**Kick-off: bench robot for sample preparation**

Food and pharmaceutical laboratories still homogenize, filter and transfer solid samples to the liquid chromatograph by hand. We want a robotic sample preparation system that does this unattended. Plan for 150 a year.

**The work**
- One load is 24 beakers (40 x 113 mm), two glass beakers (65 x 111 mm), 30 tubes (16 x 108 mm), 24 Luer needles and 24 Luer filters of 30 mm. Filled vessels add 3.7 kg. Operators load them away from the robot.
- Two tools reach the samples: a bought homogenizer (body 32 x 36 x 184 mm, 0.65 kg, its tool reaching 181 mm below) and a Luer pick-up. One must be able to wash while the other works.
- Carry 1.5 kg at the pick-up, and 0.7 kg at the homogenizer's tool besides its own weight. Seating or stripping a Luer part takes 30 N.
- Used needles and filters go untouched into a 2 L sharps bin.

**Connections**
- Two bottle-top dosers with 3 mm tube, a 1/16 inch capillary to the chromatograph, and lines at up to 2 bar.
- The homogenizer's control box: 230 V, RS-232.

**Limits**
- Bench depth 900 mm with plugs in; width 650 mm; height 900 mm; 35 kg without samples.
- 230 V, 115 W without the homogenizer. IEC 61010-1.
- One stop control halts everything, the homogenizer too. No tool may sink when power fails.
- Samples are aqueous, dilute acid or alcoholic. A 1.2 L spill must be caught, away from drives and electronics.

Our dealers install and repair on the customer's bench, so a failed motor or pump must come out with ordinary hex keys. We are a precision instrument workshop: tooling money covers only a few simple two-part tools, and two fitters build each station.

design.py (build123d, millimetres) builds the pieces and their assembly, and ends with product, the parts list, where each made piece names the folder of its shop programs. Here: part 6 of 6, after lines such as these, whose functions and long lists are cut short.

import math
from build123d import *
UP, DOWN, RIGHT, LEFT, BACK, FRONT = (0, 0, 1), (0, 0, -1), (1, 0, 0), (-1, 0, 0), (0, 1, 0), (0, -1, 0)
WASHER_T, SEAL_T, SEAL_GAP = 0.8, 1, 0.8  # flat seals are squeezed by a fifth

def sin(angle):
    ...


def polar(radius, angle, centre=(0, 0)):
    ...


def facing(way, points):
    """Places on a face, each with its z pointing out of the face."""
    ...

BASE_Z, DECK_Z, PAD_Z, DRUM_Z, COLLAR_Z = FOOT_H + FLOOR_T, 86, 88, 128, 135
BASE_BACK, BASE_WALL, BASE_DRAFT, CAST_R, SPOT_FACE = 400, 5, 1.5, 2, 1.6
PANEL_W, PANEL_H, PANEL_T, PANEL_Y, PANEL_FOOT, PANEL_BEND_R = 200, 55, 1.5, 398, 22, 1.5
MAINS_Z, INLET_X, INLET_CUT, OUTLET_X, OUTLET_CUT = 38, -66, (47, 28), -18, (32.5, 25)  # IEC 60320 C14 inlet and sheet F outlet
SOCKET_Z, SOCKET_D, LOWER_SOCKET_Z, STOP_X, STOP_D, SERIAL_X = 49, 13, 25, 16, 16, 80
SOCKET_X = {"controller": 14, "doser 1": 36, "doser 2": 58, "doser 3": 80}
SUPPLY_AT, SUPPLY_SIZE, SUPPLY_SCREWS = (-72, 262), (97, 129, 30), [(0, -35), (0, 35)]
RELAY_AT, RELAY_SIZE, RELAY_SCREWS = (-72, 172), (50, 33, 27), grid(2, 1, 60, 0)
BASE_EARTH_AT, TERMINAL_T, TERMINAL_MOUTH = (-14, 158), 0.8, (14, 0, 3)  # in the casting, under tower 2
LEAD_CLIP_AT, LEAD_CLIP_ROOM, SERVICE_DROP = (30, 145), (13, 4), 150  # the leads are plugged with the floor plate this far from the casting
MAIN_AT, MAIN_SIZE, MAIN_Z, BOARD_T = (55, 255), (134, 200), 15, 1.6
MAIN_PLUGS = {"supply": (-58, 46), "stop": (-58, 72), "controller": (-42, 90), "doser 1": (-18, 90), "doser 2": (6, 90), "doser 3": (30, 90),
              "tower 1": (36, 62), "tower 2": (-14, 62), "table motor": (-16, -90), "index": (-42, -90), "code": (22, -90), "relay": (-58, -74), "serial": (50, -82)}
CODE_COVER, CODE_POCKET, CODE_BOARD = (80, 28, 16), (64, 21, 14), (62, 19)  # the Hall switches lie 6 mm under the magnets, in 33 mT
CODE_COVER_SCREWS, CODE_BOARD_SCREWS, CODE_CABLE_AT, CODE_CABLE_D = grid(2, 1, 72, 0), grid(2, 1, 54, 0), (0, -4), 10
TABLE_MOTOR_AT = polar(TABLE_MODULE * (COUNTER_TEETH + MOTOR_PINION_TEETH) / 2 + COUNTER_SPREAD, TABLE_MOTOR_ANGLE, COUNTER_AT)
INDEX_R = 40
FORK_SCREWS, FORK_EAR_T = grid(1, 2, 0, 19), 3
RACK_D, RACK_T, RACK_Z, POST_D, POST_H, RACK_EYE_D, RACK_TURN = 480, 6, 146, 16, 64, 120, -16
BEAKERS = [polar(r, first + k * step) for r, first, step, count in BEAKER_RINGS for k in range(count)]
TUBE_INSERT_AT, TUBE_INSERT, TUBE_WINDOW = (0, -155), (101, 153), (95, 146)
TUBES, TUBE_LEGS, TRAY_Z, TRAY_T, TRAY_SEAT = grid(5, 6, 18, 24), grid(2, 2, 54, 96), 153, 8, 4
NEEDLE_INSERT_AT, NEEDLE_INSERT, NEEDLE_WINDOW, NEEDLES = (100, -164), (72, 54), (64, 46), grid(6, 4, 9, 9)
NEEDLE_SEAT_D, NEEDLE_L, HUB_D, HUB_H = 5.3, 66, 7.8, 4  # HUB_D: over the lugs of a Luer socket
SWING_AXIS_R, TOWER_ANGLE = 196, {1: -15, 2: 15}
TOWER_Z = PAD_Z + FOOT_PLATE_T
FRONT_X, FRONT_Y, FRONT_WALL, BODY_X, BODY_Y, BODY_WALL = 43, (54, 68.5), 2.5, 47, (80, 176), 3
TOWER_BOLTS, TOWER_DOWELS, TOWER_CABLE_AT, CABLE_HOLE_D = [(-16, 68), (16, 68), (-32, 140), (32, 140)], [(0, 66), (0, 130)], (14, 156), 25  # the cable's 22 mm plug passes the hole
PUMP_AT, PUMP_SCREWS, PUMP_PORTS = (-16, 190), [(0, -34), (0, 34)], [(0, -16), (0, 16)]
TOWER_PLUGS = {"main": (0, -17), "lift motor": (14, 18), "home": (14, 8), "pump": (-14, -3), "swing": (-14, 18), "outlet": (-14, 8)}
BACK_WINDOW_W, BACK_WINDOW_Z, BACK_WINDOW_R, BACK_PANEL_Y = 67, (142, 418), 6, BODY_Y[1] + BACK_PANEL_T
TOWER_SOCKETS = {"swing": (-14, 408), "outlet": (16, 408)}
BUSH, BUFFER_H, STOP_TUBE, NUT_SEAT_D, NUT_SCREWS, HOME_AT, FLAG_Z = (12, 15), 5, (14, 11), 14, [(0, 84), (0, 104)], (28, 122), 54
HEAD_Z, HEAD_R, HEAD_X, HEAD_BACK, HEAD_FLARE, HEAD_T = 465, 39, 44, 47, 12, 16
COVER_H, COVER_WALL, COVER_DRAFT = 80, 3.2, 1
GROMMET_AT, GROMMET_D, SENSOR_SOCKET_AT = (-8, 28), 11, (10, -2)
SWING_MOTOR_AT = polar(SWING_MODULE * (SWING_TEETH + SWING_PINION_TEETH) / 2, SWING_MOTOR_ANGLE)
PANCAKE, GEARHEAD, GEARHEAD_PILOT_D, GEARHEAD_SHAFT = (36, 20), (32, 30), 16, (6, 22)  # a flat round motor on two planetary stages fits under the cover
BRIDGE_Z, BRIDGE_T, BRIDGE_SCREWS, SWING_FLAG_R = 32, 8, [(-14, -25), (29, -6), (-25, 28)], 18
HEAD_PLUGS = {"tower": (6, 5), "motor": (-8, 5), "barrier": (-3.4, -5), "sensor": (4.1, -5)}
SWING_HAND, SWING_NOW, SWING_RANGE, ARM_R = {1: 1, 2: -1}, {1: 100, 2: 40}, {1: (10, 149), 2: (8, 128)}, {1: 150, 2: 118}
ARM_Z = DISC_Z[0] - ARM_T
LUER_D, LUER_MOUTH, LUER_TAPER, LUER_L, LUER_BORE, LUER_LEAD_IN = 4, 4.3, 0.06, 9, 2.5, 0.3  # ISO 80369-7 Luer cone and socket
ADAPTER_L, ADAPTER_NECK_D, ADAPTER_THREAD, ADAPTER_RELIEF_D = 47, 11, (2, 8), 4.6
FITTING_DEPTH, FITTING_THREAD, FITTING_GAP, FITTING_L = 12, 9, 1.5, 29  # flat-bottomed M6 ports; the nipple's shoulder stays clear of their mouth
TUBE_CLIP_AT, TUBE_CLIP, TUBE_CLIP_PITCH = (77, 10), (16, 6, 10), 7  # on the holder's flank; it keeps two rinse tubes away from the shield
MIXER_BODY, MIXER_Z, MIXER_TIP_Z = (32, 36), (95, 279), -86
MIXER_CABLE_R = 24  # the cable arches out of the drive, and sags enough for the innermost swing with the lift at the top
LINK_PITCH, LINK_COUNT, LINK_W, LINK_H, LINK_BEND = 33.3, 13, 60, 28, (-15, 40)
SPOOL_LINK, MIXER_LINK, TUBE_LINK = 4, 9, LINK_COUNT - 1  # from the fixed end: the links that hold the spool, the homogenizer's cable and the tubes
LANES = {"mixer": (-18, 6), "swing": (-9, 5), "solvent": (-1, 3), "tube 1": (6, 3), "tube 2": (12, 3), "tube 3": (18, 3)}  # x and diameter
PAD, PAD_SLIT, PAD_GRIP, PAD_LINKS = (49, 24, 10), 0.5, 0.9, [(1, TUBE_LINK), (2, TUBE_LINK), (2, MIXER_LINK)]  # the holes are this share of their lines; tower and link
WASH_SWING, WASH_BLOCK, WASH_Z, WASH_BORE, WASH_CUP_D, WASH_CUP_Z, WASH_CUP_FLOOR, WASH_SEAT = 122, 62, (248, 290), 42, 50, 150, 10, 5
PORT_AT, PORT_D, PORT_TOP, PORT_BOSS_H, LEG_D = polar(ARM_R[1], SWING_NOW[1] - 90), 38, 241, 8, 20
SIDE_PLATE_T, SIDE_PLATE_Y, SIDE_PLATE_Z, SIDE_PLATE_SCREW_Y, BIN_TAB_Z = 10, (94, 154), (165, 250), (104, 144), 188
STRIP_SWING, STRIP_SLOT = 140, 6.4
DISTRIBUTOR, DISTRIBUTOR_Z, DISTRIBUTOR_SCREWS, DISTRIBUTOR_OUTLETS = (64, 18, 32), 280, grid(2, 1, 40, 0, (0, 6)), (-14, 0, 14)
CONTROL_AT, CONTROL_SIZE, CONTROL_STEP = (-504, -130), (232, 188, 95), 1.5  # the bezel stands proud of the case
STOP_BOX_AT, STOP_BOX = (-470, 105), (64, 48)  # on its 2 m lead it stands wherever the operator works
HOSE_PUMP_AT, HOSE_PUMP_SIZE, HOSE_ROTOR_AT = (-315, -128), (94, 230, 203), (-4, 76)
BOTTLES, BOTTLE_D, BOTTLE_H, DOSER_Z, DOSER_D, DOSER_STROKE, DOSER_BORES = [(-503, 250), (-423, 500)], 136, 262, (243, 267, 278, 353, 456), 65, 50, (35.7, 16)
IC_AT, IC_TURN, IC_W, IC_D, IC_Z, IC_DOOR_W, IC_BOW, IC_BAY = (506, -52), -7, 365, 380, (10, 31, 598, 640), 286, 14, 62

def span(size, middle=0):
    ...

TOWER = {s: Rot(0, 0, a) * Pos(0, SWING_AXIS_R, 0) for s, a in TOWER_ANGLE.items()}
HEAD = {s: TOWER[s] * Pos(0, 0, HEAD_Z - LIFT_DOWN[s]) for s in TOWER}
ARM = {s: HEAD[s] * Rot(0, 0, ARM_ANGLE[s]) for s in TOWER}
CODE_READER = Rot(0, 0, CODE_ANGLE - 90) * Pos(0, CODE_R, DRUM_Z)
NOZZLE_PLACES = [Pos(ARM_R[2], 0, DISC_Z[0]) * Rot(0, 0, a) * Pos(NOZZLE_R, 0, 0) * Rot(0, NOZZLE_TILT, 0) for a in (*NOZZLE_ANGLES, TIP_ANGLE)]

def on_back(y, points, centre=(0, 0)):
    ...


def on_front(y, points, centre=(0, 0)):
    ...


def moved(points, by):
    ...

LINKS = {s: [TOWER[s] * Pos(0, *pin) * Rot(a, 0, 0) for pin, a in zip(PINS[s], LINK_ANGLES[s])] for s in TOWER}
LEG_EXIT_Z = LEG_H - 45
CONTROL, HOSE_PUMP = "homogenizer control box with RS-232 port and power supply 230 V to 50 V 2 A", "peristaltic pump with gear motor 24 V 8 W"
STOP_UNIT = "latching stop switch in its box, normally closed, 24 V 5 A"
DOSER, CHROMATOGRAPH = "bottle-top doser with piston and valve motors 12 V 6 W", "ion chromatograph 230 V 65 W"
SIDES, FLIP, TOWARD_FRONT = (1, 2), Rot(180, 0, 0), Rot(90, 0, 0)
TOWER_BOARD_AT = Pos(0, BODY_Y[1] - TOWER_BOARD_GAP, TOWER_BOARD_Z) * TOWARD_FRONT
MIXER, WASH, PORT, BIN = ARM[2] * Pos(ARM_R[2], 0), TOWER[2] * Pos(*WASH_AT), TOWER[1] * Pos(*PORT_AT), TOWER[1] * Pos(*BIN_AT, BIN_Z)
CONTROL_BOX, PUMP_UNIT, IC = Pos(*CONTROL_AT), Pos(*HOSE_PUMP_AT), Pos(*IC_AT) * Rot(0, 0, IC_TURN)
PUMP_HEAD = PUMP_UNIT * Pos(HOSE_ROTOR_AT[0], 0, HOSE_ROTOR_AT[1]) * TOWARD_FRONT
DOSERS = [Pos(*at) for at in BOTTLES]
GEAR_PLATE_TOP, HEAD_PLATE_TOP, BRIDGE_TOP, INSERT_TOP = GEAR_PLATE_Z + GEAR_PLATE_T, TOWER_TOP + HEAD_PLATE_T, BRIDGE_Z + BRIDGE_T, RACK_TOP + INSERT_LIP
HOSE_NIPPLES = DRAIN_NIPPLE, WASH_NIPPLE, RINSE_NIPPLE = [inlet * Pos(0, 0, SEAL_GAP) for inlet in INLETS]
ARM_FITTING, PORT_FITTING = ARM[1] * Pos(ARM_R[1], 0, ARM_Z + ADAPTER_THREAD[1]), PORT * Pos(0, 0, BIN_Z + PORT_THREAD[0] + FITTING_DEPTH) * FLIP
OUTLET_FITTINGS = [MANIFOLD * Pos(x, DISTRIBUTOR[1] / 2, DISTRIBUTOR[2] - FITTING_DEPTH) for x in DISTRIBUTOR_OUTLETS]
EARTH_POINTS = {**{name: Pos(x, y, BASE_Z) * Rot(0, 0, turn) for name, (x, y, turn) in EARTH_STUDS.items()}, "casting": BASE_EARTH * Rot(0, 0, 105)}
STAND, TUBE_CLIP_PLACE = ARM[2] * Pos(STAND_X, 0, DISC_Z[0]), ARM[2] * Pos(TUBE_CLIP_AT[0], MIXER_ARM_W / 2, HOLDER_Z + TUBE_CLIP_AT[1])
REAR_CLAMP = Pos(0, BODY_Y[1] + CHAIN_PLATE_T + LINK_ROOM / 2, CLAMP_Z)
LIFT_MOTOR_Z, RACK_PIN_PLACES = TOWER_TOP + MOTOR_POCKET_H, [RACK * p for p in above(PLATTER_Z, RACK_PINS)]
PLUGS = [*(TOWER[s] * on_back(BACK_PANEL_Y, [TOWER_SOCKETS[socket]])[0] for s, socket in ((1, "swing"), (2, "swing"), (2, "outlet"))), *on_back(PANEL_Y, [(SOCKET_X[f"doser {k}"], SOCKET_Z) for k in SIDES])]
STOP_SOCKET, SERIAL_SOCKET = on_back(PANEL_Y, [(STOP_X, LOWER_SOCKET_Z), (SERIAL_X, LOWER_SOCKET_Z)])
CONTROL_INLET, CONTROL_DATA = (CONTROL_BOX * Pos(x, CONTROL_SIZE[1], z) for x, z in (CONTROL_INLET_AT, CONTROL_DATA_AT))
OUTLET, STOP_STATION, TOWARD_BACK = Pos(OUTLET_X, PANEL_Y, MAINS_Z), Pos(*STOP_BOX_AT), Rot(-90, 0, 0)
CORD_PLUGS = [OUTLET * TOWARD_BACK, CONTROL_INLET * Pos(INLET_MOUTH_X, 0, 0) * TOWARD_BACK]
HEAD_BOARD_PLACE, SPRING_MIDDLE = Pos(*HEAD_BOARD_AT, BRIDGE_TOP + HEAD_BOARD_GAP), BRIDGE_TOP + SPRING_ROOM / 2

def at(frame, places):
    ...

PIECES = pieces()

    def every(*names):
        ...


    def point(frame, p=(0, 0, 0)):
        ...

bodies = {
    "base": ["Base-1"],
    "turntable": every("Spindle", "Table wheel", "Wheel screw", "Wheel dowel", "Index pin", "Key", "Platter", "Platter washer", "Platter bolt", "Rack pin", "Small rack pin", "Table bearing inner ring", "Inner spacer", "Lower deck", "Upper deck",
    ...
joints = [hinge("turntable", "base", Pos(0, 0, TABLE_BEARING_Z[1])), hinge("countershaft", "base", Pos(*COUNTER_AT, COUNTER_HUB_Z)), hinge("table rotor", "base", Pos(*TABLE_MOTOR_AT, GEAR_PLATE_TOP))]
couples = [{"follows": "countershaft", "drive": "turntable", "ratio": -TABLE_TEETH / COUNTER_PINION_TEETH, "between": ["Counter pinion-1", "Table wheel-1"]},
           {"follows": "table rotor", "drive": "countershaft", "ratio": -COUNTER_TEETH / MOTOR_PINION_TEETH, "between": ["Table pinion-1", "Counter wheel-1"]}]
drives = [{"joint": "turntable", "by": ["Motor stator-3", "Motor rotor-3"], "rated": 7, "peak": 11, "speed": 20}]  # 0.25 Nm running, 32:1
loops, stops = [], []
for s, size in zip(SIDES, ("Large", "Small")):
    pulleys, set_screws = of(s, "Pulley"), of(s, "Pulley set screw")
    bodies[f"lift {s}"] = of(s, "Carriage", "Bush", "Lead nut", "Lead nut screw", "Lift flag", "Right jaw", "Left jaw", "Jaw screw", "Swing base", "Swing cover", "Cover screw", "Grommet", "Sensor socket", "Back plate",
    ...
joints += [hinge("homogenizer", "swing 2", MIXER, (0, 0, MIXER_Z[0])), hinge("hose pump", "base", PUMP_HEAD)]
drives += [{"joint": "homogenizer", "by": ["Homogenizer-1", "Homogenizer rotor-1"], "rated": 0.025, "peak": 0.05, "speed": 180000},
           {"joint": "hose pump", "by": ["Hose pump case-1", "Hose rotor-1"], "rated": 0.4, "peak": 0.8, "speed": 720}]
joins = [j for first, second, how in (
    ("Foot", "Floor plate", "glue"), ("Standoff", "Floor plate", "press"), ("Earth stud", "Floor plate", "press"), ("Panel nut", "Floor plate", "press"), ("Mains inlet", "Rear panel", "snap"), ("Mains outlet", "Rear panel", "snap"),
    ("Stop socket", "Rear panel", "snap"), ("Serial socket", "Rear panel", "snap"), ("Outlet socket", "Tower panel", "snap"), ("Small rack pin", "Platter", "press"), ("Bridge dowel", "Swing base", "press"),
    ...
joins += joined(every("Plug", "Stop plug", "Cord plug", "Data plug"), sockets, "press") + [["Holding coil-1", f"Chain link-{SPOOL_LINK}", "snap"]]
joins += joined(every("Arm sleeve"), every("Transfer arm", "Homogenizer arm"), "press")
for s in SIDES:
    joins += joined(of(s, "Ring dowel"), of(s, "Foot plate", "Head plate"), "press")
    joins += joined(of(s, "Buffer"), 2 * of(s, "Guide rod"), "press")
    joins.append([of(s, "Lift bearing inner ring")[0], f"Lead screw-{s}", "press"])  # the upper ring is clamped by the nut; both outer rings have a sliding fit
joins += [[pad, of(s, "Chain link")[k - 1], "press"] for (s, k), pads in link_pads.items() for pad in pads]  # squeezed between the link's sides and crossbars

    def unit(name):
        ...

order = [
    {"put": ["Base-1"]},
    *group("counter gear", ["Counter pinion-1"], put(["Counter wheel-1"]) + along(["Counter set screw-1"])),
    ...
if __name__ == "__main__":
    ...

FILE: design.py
    # ------------------------------------------------------------ cables and tubes
    # Mains, 100-240 V, 2.5 A: inlet with switch and fuse > power supply, and > both contacts of the relay > outlet. Earth > its own stud and nut on the floor plate > three more studs > supply, outlet and base casting.
    # The rear panel lies on the floor plate, bare zinc on zinc. A leak in a tower stays on its closed floor, under the sealing bush's top, and runs out at the slots.
    # Every lead between casting and floor plate has a service loop, which lies behind the lead clip and away from the gears; so have the sensor's wires under each swing cover.
    # The leads of lift motor and home barrier have their slack behind the carriage's path, and are plugged with the tower panel drawn back.
    # 24 V, 4.5 A: power supply > main board J1, fused and limited to 4 A. It feeds the 5 V converter (1 A: controller, light barriers, Hall switches).
    # 24 V drives, 3.7 A: J2 > rear socket > stop switch on its lead. Pressed or unplugged, it cuts all five stepper drivers, the four pump outputs, the 12 V converter (2 A: dosers, 0.5 A each)
    # and the relay's coil (70 mA, J13), so the homogenizer stops too. The controller senses this, and closes the relay again only on a new start.
    # Turntable motor (1.2 A): driver U4 > J9 > its lead. Index barrier: J10. Rack code: J11 > code board.
    # Each tower: J7 or J8 > 20-core cable > tower board > lift motor (0.6 A, U5 or U7), home barrier, membrane pump (0.2 A), pump outlet (0.5 A, fused 0.75 A), and the 9-pin socket, whose cable runs
    # through the chain to the head board > swing motor (0.6 A, U6 or U8), its barrier and the sensor socket. No axis has a brake or encoder: steps are counted from the barriers.
    # The lifts' current holds them to 150 N, and their drivers report a stall, on which the controller backs off.
    # Homogenizer, 50 V 2 A: outlet > cord > control box > cable through the chain of tower 2. The controller starts it, stops it and sets its speed by RS-232: J14 > rear socket > control box.
    # Hose pump: outlet of tower 2. Dosers: J4 and J5 > rear sockets.
    # Rinse water: canister > pump of tower 2 > distributor > nozzles, and canister > pump of tower 1 > washing station > hose pump > waste. The two canisters stand off the bench

    def cable(d, finish, *legs):
        """Legs are (body, frame, points), and a direction where the leg is held straight; the cable runs smoothly through all of them."""
        stations = [(body, Vector(point(frame, p)), held) for body, frame, points, *held in legs for p in points]
        ways = [(b[1] - a[1]).normalized() for a, b in zip(stations, stations[1:])]
        return {"d": d, "finish": finish, "through": [[body, list(p), [round(v, 4) for v in (held[0] if held else a + b).normalized()]] for (body, p, held), a, b in zip(stations, ways[:1] + ways, ways + ways[-1:])]}

    def straight(leg):
        _, frame, points = leg
        return *leg, Vector(point(frame, points[-1])) - Vector(point(frame, points[0]))

    def fixed(*points, frame=Pos()):
        return "base", frame, points

    def out_of(frame, start, body="base", length=8):
        return body, frame, [(0, 0, start), (0, 0, start + length)]

    def into(*args, **more):
        body, frame, points = out_of(*args, **more)
        return body, frame, points[::-1]

    def main_plug(name, shift=0):
        return Pos(MAIN_AT[0] + MAIN_PLUGS[name][0], MAIN_AT[1] + MAIN_PLUGS[name][1] + shift, MAIN_Z + BOARD_T)

    def barrel(name):
        """On the floor of a ring terminal's barrel, with z out of it."""
        return EARTH_POINTS[name] * Pos(0, 0, WASHER_T) * facing(RIGHT, [TERMINAL_MOUTH])[0] * Pos(0, 0, -6)

    def terminal(name, way=out_of):
        return straight(way(barrel(name), 0, length=7))

    def through_clip(x):
        return straight(fixed(*((LEAD_CLIP_AT[0] + x, y, DECK_Z - BASE_WALL - 1.5 - LEAD_CLIP_ROOM[1] / 2) for y in span(16, LEAD_CLIP_AT[1]))))

    def down_chain(s, line, entry=None, last=1):
        """Toward the tower's back, from the swing head or from between the crossbars in front of one link; straight through each pad."""
        x = LANES[line][0]
        legs = [(f"chain {s} link {entry + 1}", LINKS[s][entry], [(x, 17, -27), (x, 3, -13)])] if entry else []
        for k in range(entry or LINK_COUNT, last - 1, -1):
            link = f"chain {s} link {k}", LINKS[s][k - 1]
            legs.append(straight((*link, [(x, y, 0) for y in span(-PAD[2], LINK_PITCH / 2)])) if (s, k) in PAD_LINKS else (*link, [(x, LINK_PITCH / 2, 0)]))
        return legs + ([straight(fixed(*((x, 0, z) for z in span(-PAD[2])), frame=TOWER[s] * REAR_CLAMP))] if last == 1 else [])

    def clamp_to_plug(s):
        """The swing head's cable leaves the clamp in a quarter turn, and comes back to its plug in a half turn of the same radius."""
        x, y, z = point(REAR_CLAMP, (LANES["swing"][0], 0, -PAD[2] / 2))
        (plug_x, plug_z), tail, lead = TOWER_SOCKETS["swing"], 28, 10
        r, back = (z - plug_z) / 3, BACK_PANEL_Y + tail + lead
        return [fixed(*((x, *polar(r, a, (y + r, z))) for a in (210, 240)), frame=TOWER[s]), straight(fixed((x, y + r, z - r), (x, back, z - r), frame=TOWER[s])),
                fixed(*((x + (plug_x - x) * (1 - sin(a)) / 2, *polar(r, a, (back, plug_z + r))) for a in range(60, -90, -30)), frame=TOWER[s]), straight(into(PLUGS[s - 1], tail, length=lead))]

    GREY_CABLE, BLUE_TUBE, CLEAR_TUBE, TERMINALS = "#b9bcc0 rubber", "#8fd0e6 plastic", "#eef0f0 plastic", SUPPLY_AT[1] + SUPPLY_SIZE[1] / 2
    cables = [cable(2, colour, fixed((INLET_X + x, PANEL_Y - 28, MAINS_Z), (INLET_X + x, PANEL_Y - 36, MAINS_Z - 2), (to, TERMINALS + 8, 21), (to, TERMINALS, 20)))
              for colour, x, to in (("brown plastic", -6, -80), ("blue plastic", 4, -70))]
    for colour, x in (("brown plastic", -3), ("blue plastic", 3)):
        tabs = [into(Pos(RELAY_AT[0] + dx + 2 * x, RELAY_AT[1] + 6, BASE_Z), RELAY_SIZE[2]) for dx in (-12, 12)]
        cables += [cable(2, colour, fixed((INLET_X + 2 * x, PANEL_Y - 28, MAINS_Z + 8), (INLET_X + 2 * x, PANEL_Y - 38, MAINS_Z + 8), (x - 66, 315, 46), (x - 80, 200, 50)), tabs[0]),
                   cable(2, colour, fixed((OUTLET_X + 2 * x, PANEL_Y - 24, MAINS_Z + 4), (OUTLET_X + 2 * x - 2, PANEL_Y - 34, MAINS_Z + 6), (x - 46, 345, 50), (x - 54, 315, 47), (x - 58, 200, 50)), tabs[1])]
    cables += [cable(2, "#9cc43a plastic", *legs) for legs in (
        [terminal("inlet"), fixed((INLET_X - 18, 351, 19), (INLET_X - 18, 356, 32), (INLET_X - 16, PANEL_Y - 32, MAINS_Z), (INLET_X - 16, PANEL_Y - 28, MAINS_Z))],
        [terminal("supply"), fixed((-94, TERMINALS + 5, 18), (-94, TERMINALS, 19))],
        [terminal("outlet"), fixed((OUTLET_X - 1, 354, 16), (OUTLET_X, PANEL_Y - 32, MAINS_Z - 9), (OUTLET_X, PANEL_Y - 24, MAINS_Z - 6))],
        [terminal("casting"), fixed((-110, 255, 73), (-114, 222, 70), (-116, 212, 58), (-118, 224, 47), (-118, 290, 46), (-118, 326, 44), (-115, 336, 32), (-112, 336, 17)), terminal("base", into)])]
    PAIR = (("red plastic", -1), ("black plastic", 1))
    for colour, side in PAIR:
        shift = 2 * side
        cables.append(cable(2, colour, fixed((-48 + 2 * shift, TERMINALS, 20), (-47 + 2 * shift, TERMINALS + 10, 25), (-34 + shift, TERMINALS + 12, 42), (-14, 312 + shift, 48)), into(main_plug("supply", shift), 1, length=14)))
        cables.append(cable(2, "orange plastic", fixed((STOP_X + shift, PANEL_Y - 18, LOWER_SOCKET_Z), (STOP_X + shift, PANEL_Y - 27, LOWER_SOCKET_Z + 1), (2 + shift, 350, 42)), into(main_plug("stop", shift), 1, length=14)))
        cables.append(cable(1.5, colour, fixed(*((RELAY_AT[0] + RELAY_SIZE[0] / 2 + x, RELAY_AT[1] + 9 + side, z) for x, z in ((0, 28), (10, 29), (34, 38)))), into(main_plug("relay", side), 1, length=12)))
    cables += [cable(3, GREY_CABLE, fixed((x, PANEL_Y - 14, SOCKET_Z), (x, PANEL_Y - 22, SOCKET_Z), (x, 356, SOCKET_Z - 5)), into(main_plug(name), 1, length=10)) for name, x in SOCKET_X.items()]
    cables += [
        cable(3, GREY_CABLE, fixed((SERIAL_X, PANEL_Y - 14, LOWER_SOCKET_Z), (SERIAL_X + 1, PANEL_Y - 23, LOWER_SOCKET_Z + 1), (104, 360, 34), (121, 335, 40), (118, 230, 44), (108, 186, 44)), into(main_plug("serial"), 1, length=14)),
        cable(6.5, "black rubber", out_of(CORD_PLUGS[0], 42, length=14), fixed((-60, 500, 10), (-200, 450, 4), (-345, 215, 4), (-430, 171, 4), (-535, 168, 8)), into(CORD_PLUGS[1], 42, length=20)),
        cable(4, GREY_CABLE, out_of(SERIAL_SOCKET, 28, length=10), fixed((50, 520, 3), (-190, 470, 3), (-335, 210, 3), (-430, 161, 3), (-505, 155, 12)), into(CONTROL_DATA * TOWARD_BACK, 40, length=16)),
        cable(5, "black rubber", out_of(STOP_SOCKET, 34, length=10), fixed((-30, 475, 3), (-195, 425, 3), (-325, 205, 3), (-430, 182, 3)), into(STOP_STATION * on_back(STOP_BOX[0] / 2, [(0, 12)])[0], 10, length=12)),
        cable(4, GREY_CABLE, fixed((30, TABLE_MOTOR_AT[1] + 21.2, 92), (30, 92, 90), (30, 108, 78), (30, 122, 77)), through_clip(0), fixed((34, 200, 75), (37, 236, 75), (42, 255, 70), (48, 262, 56), (50, 254, 43), (47, 232, 40), (39, 186, 48)),
              into(main_plug("table motor"), 1, length=12)),
        cable(2.5, GREY_CABLE, fixed((-INDEX_R - 6.5, 0, 56), (-60, 3, 56), (-78, 40, 60), (-55, 105, 70), (5, 116, 76), (22, 125, 77)), through_clip(-4), fixed((22, 200, 74), (16, 250, 74), (8, 262, 60), (8, 248, 44), (13, 184, 42)),
              into(main_plug("index"), 1, length=12)),
        cable(3, GREY_CABLE, fixed((*CODE_CABLE_AT, CODE_POCKET[2] - BOARD_T - 1), (*CODE_CABLE_AT, -14), frame=CODE_READER), fixed((-30, -78, 92), (50, -66, 84), (86, 10, 80), (70, 88, 77), (39, 122, 77)), through_clip(4),
              fixed((48, 195, 75), (62, 240, 72), (74, 256, 57), (78, 238, 42), (77, 184, 42)), into(main_plug("code"), 1, length=12)),
    ]
    for s in SIDES:
        tower, head, lift = TOWER[s], HEAD[s], f"lift {s}"
        plug = {name: tower * TOWER_BOARD_AT * Pos(*p, BOARD_T) for name, p in TOWER_PLUGS.items()}
        socket = {name: head * HEAD_BOARD_PLACE * Pos(*p, BOARD_T) for name, p in HEAD_PLUGS.items()}
        service_loop = {1: [(90, 310, 41), (85, 292, 49), (68, 244, 53), (72, 220, 54), (94, 208, 55), (115, 220, 56), (119, 246, 56), (109, 308, 52), (106, 329, 60)],
                        2: [(40, 310, 41), (36, 292, 50), (26, 244, 58), (18, 218, 60), (-6, 207, 60), (-28, 220, 60), (-40, 250, 60), (-66, 316, 55), (-75, 337, 61)]}[s]
        coil = [(*polar(15, 150 + 60 * k, (-2, -9)), 62 + 1.5 * k) for k in range(9)]
        cables += [
            cable(6, GREY_CABLE, out_of(main_plug(f"tower {s}"), 1, length=8), fixed(*service_loop), straight(fixed((*TOWER_CABLE_AT, 78), (*TOWER_CABLE_AT, TOWER_Z + 11), frame=tower)),
                  fixed((*TOWER_CABLE_AT, 240), (6, 128, 290), (1, 128, 320), frame=tower), into(plug["main"], 1, length=12)),
            cable(4, GREY_CABLE, out_of(plug["lift motor"], 1), fixed((11, 140, 375), (-2, 132, 384), (-21, 131, 399), (-20, 134, 420), (0, 139, 434), (6, 140, LIFT_MOTOR_Z - 40), frame=tower)),
            cable(2, GREY_CABLE, out_of(plug["home"], 1), fixed((18, 146, 352), (26, 141, 346), (35, 140, 354), (36, 141, 380), (30, 146, 440), (29, 147, 474), (HOME_AT[0], 141, 483), (HOME_AT[0], HOME_AT[1] + 12.5, 485), frame=tower)),
            *(cable(1.5, colour, out_of(plug["pump"] * Pos(x, 0), 1), fixed((x - 18, 142, 330), (x - 18, 152, 260), (x - 18, 152, PUMP_AT[1] + 43), frame=tower)) for colour, x in PAIR),
            cable(4, GREY_CABLE, out_of(plug["swing"], 1), fixed((-14, 142, 388), frame=tower), into(tower * on_front(BACK_PANEL_Y, [TOWER_SOCKETS["swing"]])[0], 14)),
            cable(2, GREY_CABLE, out_of(plug["outlet"], 1), fixed((-4, 139, 376), (12, 149, 402), frame=tower), into(tower * on_front(BACK_PANEL_Y, [TOWER_SOCKETS["outlet"]])[0], 14, length=5)),
            cable(5, GREY_CABLE, out_of(socket["tower"], 1, lift), straight((lift, head, [(*GROMMET_AT, z) for z in (HEAD_T + COVER_H - 7, 134)])), *down_chain(s, "swing"), *clamp_to_plug(s)),
            cable(3, GREY_CABLE, out_of(socket["motor"], 1, lift), (lift, head, [(-21, 23, 76), (-10, 19, 82), (SWING_MOTOR_AT[0] - PANCAKE[0] / 2, 19, 82)])),
            cable(2, GREY_CABLE, out_of(socket["barrier"], 1, lift, 6), (lift, head, [(-SWING_FLAG_R, 10, 65), (-SWING_FLAG_R, 1, 56), (-SWING_FLAG_R, 0, BRIDGE_TOP + FORK_EAR_T)])),
            *(cable(1.5, colour, out_of(socket["sensor"] * Pos(0.8 * d, 0), 1, lift, 5), (lift, head * Pos(d, 0, d), [(-13, 12, 65)]), (lift, head * Pos(0, 0, d), coil),
                    (lift, head, [(SENSOR_SOCKET_AT[0] + d, SENSOR_SOCKET_AT[1] - y, HEAD_T + COVER_H - z) for y, z in ((9, 20), (0, 10))])) for colour, d in PAIR),
            cable(4, GREY_CABLE, out_of(PLUGS[2 + s], 28), fixed((10, 462 + 10 * s, 22), (-90, 480 + 10 * s, 3)), fixed((110, 90, 3), (20, 95, 30), (0, 82, 170), (0, 62, 340), (0, 45, 385), (0, 25, 392), frame=DOSERS[s - 1])),
            cable(6, CLEAR_TUBE, fixed(*((PUMP_AT[0], BODY_Y[1] + y, PUMP_AT[1] + z) for y, z in ((18, -16), (32, -17), (60, -60), (90, -165), (160, -186))), frame=tower)),
            cable(3, CLEAR_TUBE, fixed((0, 0, DOSER_Z[1]), (0, 0, 245), (20, -10, 150), (35, -15, 8), frame=DOSERS[s - 1])),
        ]
    nozzles = at(ARM[2], NOZZLE_PLACES)
    clipped = [straight(("swing 2", TUBE_CLIP_PLACE, [(x, TUBE_CLIP[1] - 2, z) for z in span(TUBE_CLIP[2])])) for x in span(TUBE_CLIP_PITCH)]
    # Two rinse tubes rise through the clip on the holder, and the others pass on its far side. They hang in no free loop, so none comes within 8 of the shield at any swing or lift
    bows = {"tube 3": [("swing 2", ARM[2], [(108, 20, 58), (86, 17, 76)]), clipped[1], ("swing 2", ARM[2], [(66, 22, 124), (32, 30, 142)])],
            "tube 1": [("swing 2", ARM[2], [(100, -31, 70), (84, -26, 112), (58, -6, 134), (32, 18, 148)])],
            "tube 2": [("swing 2", ARM[2], [(134, -2, 50), (121, 12, 52), (100, 14, 51), (78, 15, 68)]), clipped[0], ("swing 2", ARM[2], [(60, 15, 123), (29, 24, 143)])]}
    for nozzle, (line, bow), outlet in zip(nozzles, bows.items(), (2, 0, 1)):
        x = LANES[line][0]
        cables.append(cable(3, BLUE_TUBE, out_of(nozzle, 27, "swing 2", 10), *bow, *down_chain(2, line, TUBE_LINK),
                            fixed((x, 197, 440), (x - 10, 222, 408), (DISTRIBUTOR_OUTLETS[outlet], 198, 366), frame=TOWER[2]), straight(into(OUTLET_FITTINGS[outlet], 0, length=FITTING_L + 2))))
    spool = f"chain 1 link {SPOOL_LINK}", LINKS[1][SPOOL_LINK - 1]
    arch = [(x, 0, z) for x, z in (polar(MIXER_CABLE_R, a, (-4 - MIXER_CABLE_R, 5)) for a in range(0, 160, 20))]
    cables += [
        cable(6, "black rubber", ("swing 2", MIXER * Pos(0, 0, MIXER_Z[1]), [*arch, (-68, 0, -17), (-91, -4, -27), (-120, -15, -17)]), *down_chain(2, "mixer", MIXER_LINK),
              fixed((-21, 198, 438), (-28, 235, 390), (-30, 270, 200), (-80, 260, 20), frame=TOWER[2]), fixed((-330, 330, 4), (-405, 170, 6)), fixed((75, CONTROL_SIZE[1] + 25, 38), (75, CONTROL_SIZE[1], 40), frame=CONTROL_BOX)),
        cable(LANES["solvent"][1], CLEAR_TUBE, out_of(nozzles[3], 12, "swing 2", 20), ("swing 2", MIXER, [(26, -18, 62), (2, -38, 96), (-32, -26, 126), (-60, -6, 143), (-85, 15, 155)]), *down_chain(2, "solvent", TUBE_LINK),
              fixed((-1, 202, 444), (0, 250, 410), (-10, 285, 180), (-50, 285, 10), frame=TOWER[2]), fixed((-330, 400, 2)), fixed((30, 85, 20), (8, 76, 180), (0, 58, 262), (0, 45, 272), (0, DOSER_D / 2 + 5, 272.5), frame=DOSERS[0])),
        cable(3, CLEAR_TUBE, straight(out_of(ARM_FITTING, 0, "swing 1", FITTING_L + 20)), ("lift 1", Pos(), [(178, 180, 515), (115, 184, 550)]), *down_chain(1, "tube 1", TUBE_LINK, SPOOL_LINK + 1), (*spool, [(14, 36, -8), (18, 28, -22)])),
        cable(3, CLEAR_TUBE, (*spool, [(-18, 3, -33), (-13, -12, -36)]), *down_chain(1, "tube 2", SPOOL_LINK - 2), fixed((10, 200, 440), (-4, 250, 390), (-30, 275, 180), (-70, 290, 12), frame=TOWER[1]), fixed((-150, 560, 2)),
              fixed((50, 80, 20), (8, 76, 180), (0, 58, 262), (0, 45, 272), (0, DOSER_D / 2 + 5, 272.5), frame=DOSERS[1])),
        cable(1.6, CLEAR_TUBE, straight(out_of(PORT_FITTING, 0, length=FITTING_L + 5)), fixed((6, 0, LEG_EXIT_Z + 0.5), (14, 0, LEG_EXIT_Z - 1), frame=PORT), fixed((232, 176, 112), (262, 182, 52), (305, 176, 30)),
              fixed((-IC_W / 2 - 12, 200, 38), (-IC_W / 2, 200, 40), frame=IC)),
        cable(4, GREY_CABLE, out_of(PLUGS[2], 28), fixed((22, 243, 370), (10, 262, 180), (-40, 250, 12), frame=TOWER[2]), fixed((-285, 300, 3)), fixed((0, HOSE_PUMP_SIZE[1] + 25, 36), (0, HOSE_PUMP_SIZE[1], 40), frame=PUMP_UNIT)),

        cable(6, CLEAR_TUBE, fixed((PUMP_AT[0], BODY_Y[1] + 18, PUMP_AT[1] + 16), (PUMP_AT[0] + 5, BODY_Y[1] + 38, PUMP_AT[1] + 18), (50, 228, 232), (92, 203, 268), frame=TOWER[2]), into(RINSE_NIPPLE, 16, length=14)),
        cable(6, CLEAR_TUBE, fixed((PUMP_AT[0], BODY_Y[1] + 18, PUMP_AT[1] + 16), (PUMP_AT[0] - 4, BODY_Y[1] + 38, PUMP_AT[1] + 14), frame=TOWER[1]), fixed((-60, 440, 150), (-185, 370, 185), (-188, 312, 245)), into(WASH_NIPPLE, 16)),
        cable(9.6, "#e6e0b4 rubber", fixed((78, 42, -4), (50, 35, 14), (28, 35, 14), *((*polar(29.2, a), 14) for a in (100, 140, 180, 220, 260)), (28, -31, 14), (50, -31, 14), (72, -14, -6), frame=PUMP_HEAD)),
        *(cable(11, CLEAR_TUBE, fixed(*ends, frame=PUMP_HEAD)) for ends in ([(78, 42, -4), (76.5, 41, -22)], [(72, -14, -6), (72, -15, -24)])),  # the hose's two couplers
        cable(6, CLEAR_TUBE, fixed((78, 42, -4), (75, 40, -40), frame=PUMP_HEAD), fixed((-258, 0, 80), (-235, 150, 60), (-175, 212, 85)), into(DRAIN_NIPPLE, 16, length=16)),
        cable(6, CLEAR_TUBE, fixed((72, -14, -6), (72, -16, -40), frame=PUMP_HEAD), fixed((-250, 20, 12), (-230, 380, 4))),
    ]


    def over(side, spot):
        """The turntable's and the arm's angle that bring a spot of the rack under that tool."""
        r = math.hypot(*spot)
        swing = math.degrees(math.acos((SWING_AXIS_R ** 2 + ARM_R[side] ** 2 - r ** 2) / (2 * SWING_AXIS_R * ARM_R[side])))
        tool = point(TOWER[side], polar(ARM_R[side], SWING_HAND[side] * swing - 90))
        turn = math.degrees(math.atan2(tool[1], tool[0]) - math.atan2(spot[1], spot[0])) - RACK_TURN
        return {"turntable": round((turn + 180) % 360 - 180, 2), f"swing {side}": round(SWING_HAND[side] * (swing - SWING_NOW[side]), 2)}

    def seated(mouth):
        """The lift that seats the Luer cone in a socket whose mouth lies at this height."""
        return {"lift 1": round(mouth - (LUER_MOUTH - LUER_D) / LUER_TAPER - point(ARM[1], (0, 0, ARM_Z - ADAPTER_L))[2], 1)}

    TUBE_FLOOR = TRAY_Z + TRAY_T - TRAY_SEAT + 0.8
    show = [{"move": move, "seconds": seconds} for move, seconds in (
        (over(2, BEAKERS[13]), 0.6), ({"lift 2": -180, "piston 1": -DOSER_STROKE}, 0.7), ({"homogenizer": 2160}, 0.4), ({"lift 2": 0}, 0.5),
        ({**over(1, moved(NEEDLES, NEEDLE_INSERT_AT)[9]), "swing 2": SWING_NOW[2] - WASH_SWING}, 0.9), ({**seated(INSERT_TOP + HUB_H), "lift 2": -150, "hose pump": 720, "valve 2": 90}, 0.7),
        ({"lift 1": -60, "lift 2": 0, "piston 1": 0}, 0.4), (over(1, moved(TUBES, TUBE_INSERT_AT)[12]), 0.4), ({**seated(TUBE_FLOOR + 2 + NEEDLE_L + HUB_H), "piston 2": -DOSER_STROKE}, 0.4),
        ({"lift 1": 0, "piston 2": 0}, 0.4), ({"swing 1": 0, "swing 2": 0, "turntable": 0}, 0.6), ({**seated(PORT_TOP + PORT_BOSS_H), "piston 2": -DOSER_STROKE}, 0.4), ({"lift 1": -60, "piston 2": 0}, 0.3),
        ({"swing 1": STRIP_SWING - 11 - SWING_NOW[1]}, 0.3), (seated(SIDE_PLATE_Z[1] - 2), 0.2), ({"swing 1": STRIP_SWING - SWING_NOW[1]}, 0.2), ({"lift 1": 0}, 0.4), ({"swing 1": 0}, 0.3))]

    # Estimate: base and towers 20 kg, two swing heads of 0.97, rack 4, arms with homogenizer 1.5, pan, shield and stations 2.3; without the units that stand beside it.
    GRAMS = 20000 + 2 * 970 + 4000 + 1500 + 2300
    flows = [{"of": "water", "bar": bar, "in": point(frame, start), "out": point(other, end), "bore": bore} for bar, bore, frame, start, other, end in (
        (1, 2, RINSE_NIPPLE, (0, 0, 14), OUTLET_FITTINGS[1], (0, 0, FITTING_L - 2)), (2, 2, ARM_FITTING, (0, 0, FITTING_L - 2), ARM_FITTING, (0, 0, 2 - ADAPTER_THREAD[1] - ADAPTER_L)),
        (2, 0.5, PORT, (0, 0, PORT_TOP + PORT_BOSS_H - 2), PORT_FITTING, (0, 0, FITTING_L - 2)))]

    product = {
        "name": "Robotic sample preparation system",
        "yearly": 150,
        "pieces": {name: entry if "bought" in entry else {"folder": name.lower().replace(" ", "_"), **entry} for name, (_, entry) in PIECES.items()},
        "bodies": bodies, "joins": joins, "joints": joints, "stops": stops, "loops": loops, "couples": couples, "drives": drives,
        "tools": [{"on": "Luer adapter-1", "at": point(ARM[1], (ARM_R[1], 0, ARM_Z - ADAPTER_L)), "payload_kg": 1.5},
                  {"on": "Homogenizer tube-1", "at": point(MIXER, (0, 0, MIXER_TIP_Z)), "payload_kg": 0.7}],  # 15 N on each head, of which the homogenizer takes 8
        "carries": [{"on": ["Lower deck-1"], "newtons": 37}],
        "beside": unit(CONTROL) + ["Cord plug-2", "Data plug-1"] + unit(STOP_UNIT) + unit(HOSE_PUMP) + every("Bottle") + unit(DOSER) + unit(CHROMATOGRAPH),  # whole instruments that stand on the same bench
        "cables": cables, "order": order, "show": show,
        "spec": {"grams": GRAMS, "volts": 230, "watts": 115, "flows": flows,
                 "loads": [{"on": "Needle insert-1", "newtons": 30}, {"on": "Luer adapter-1", "newtons": 30, "way": DOWN}]},  # seating a Luer cone, and stripping it
    }
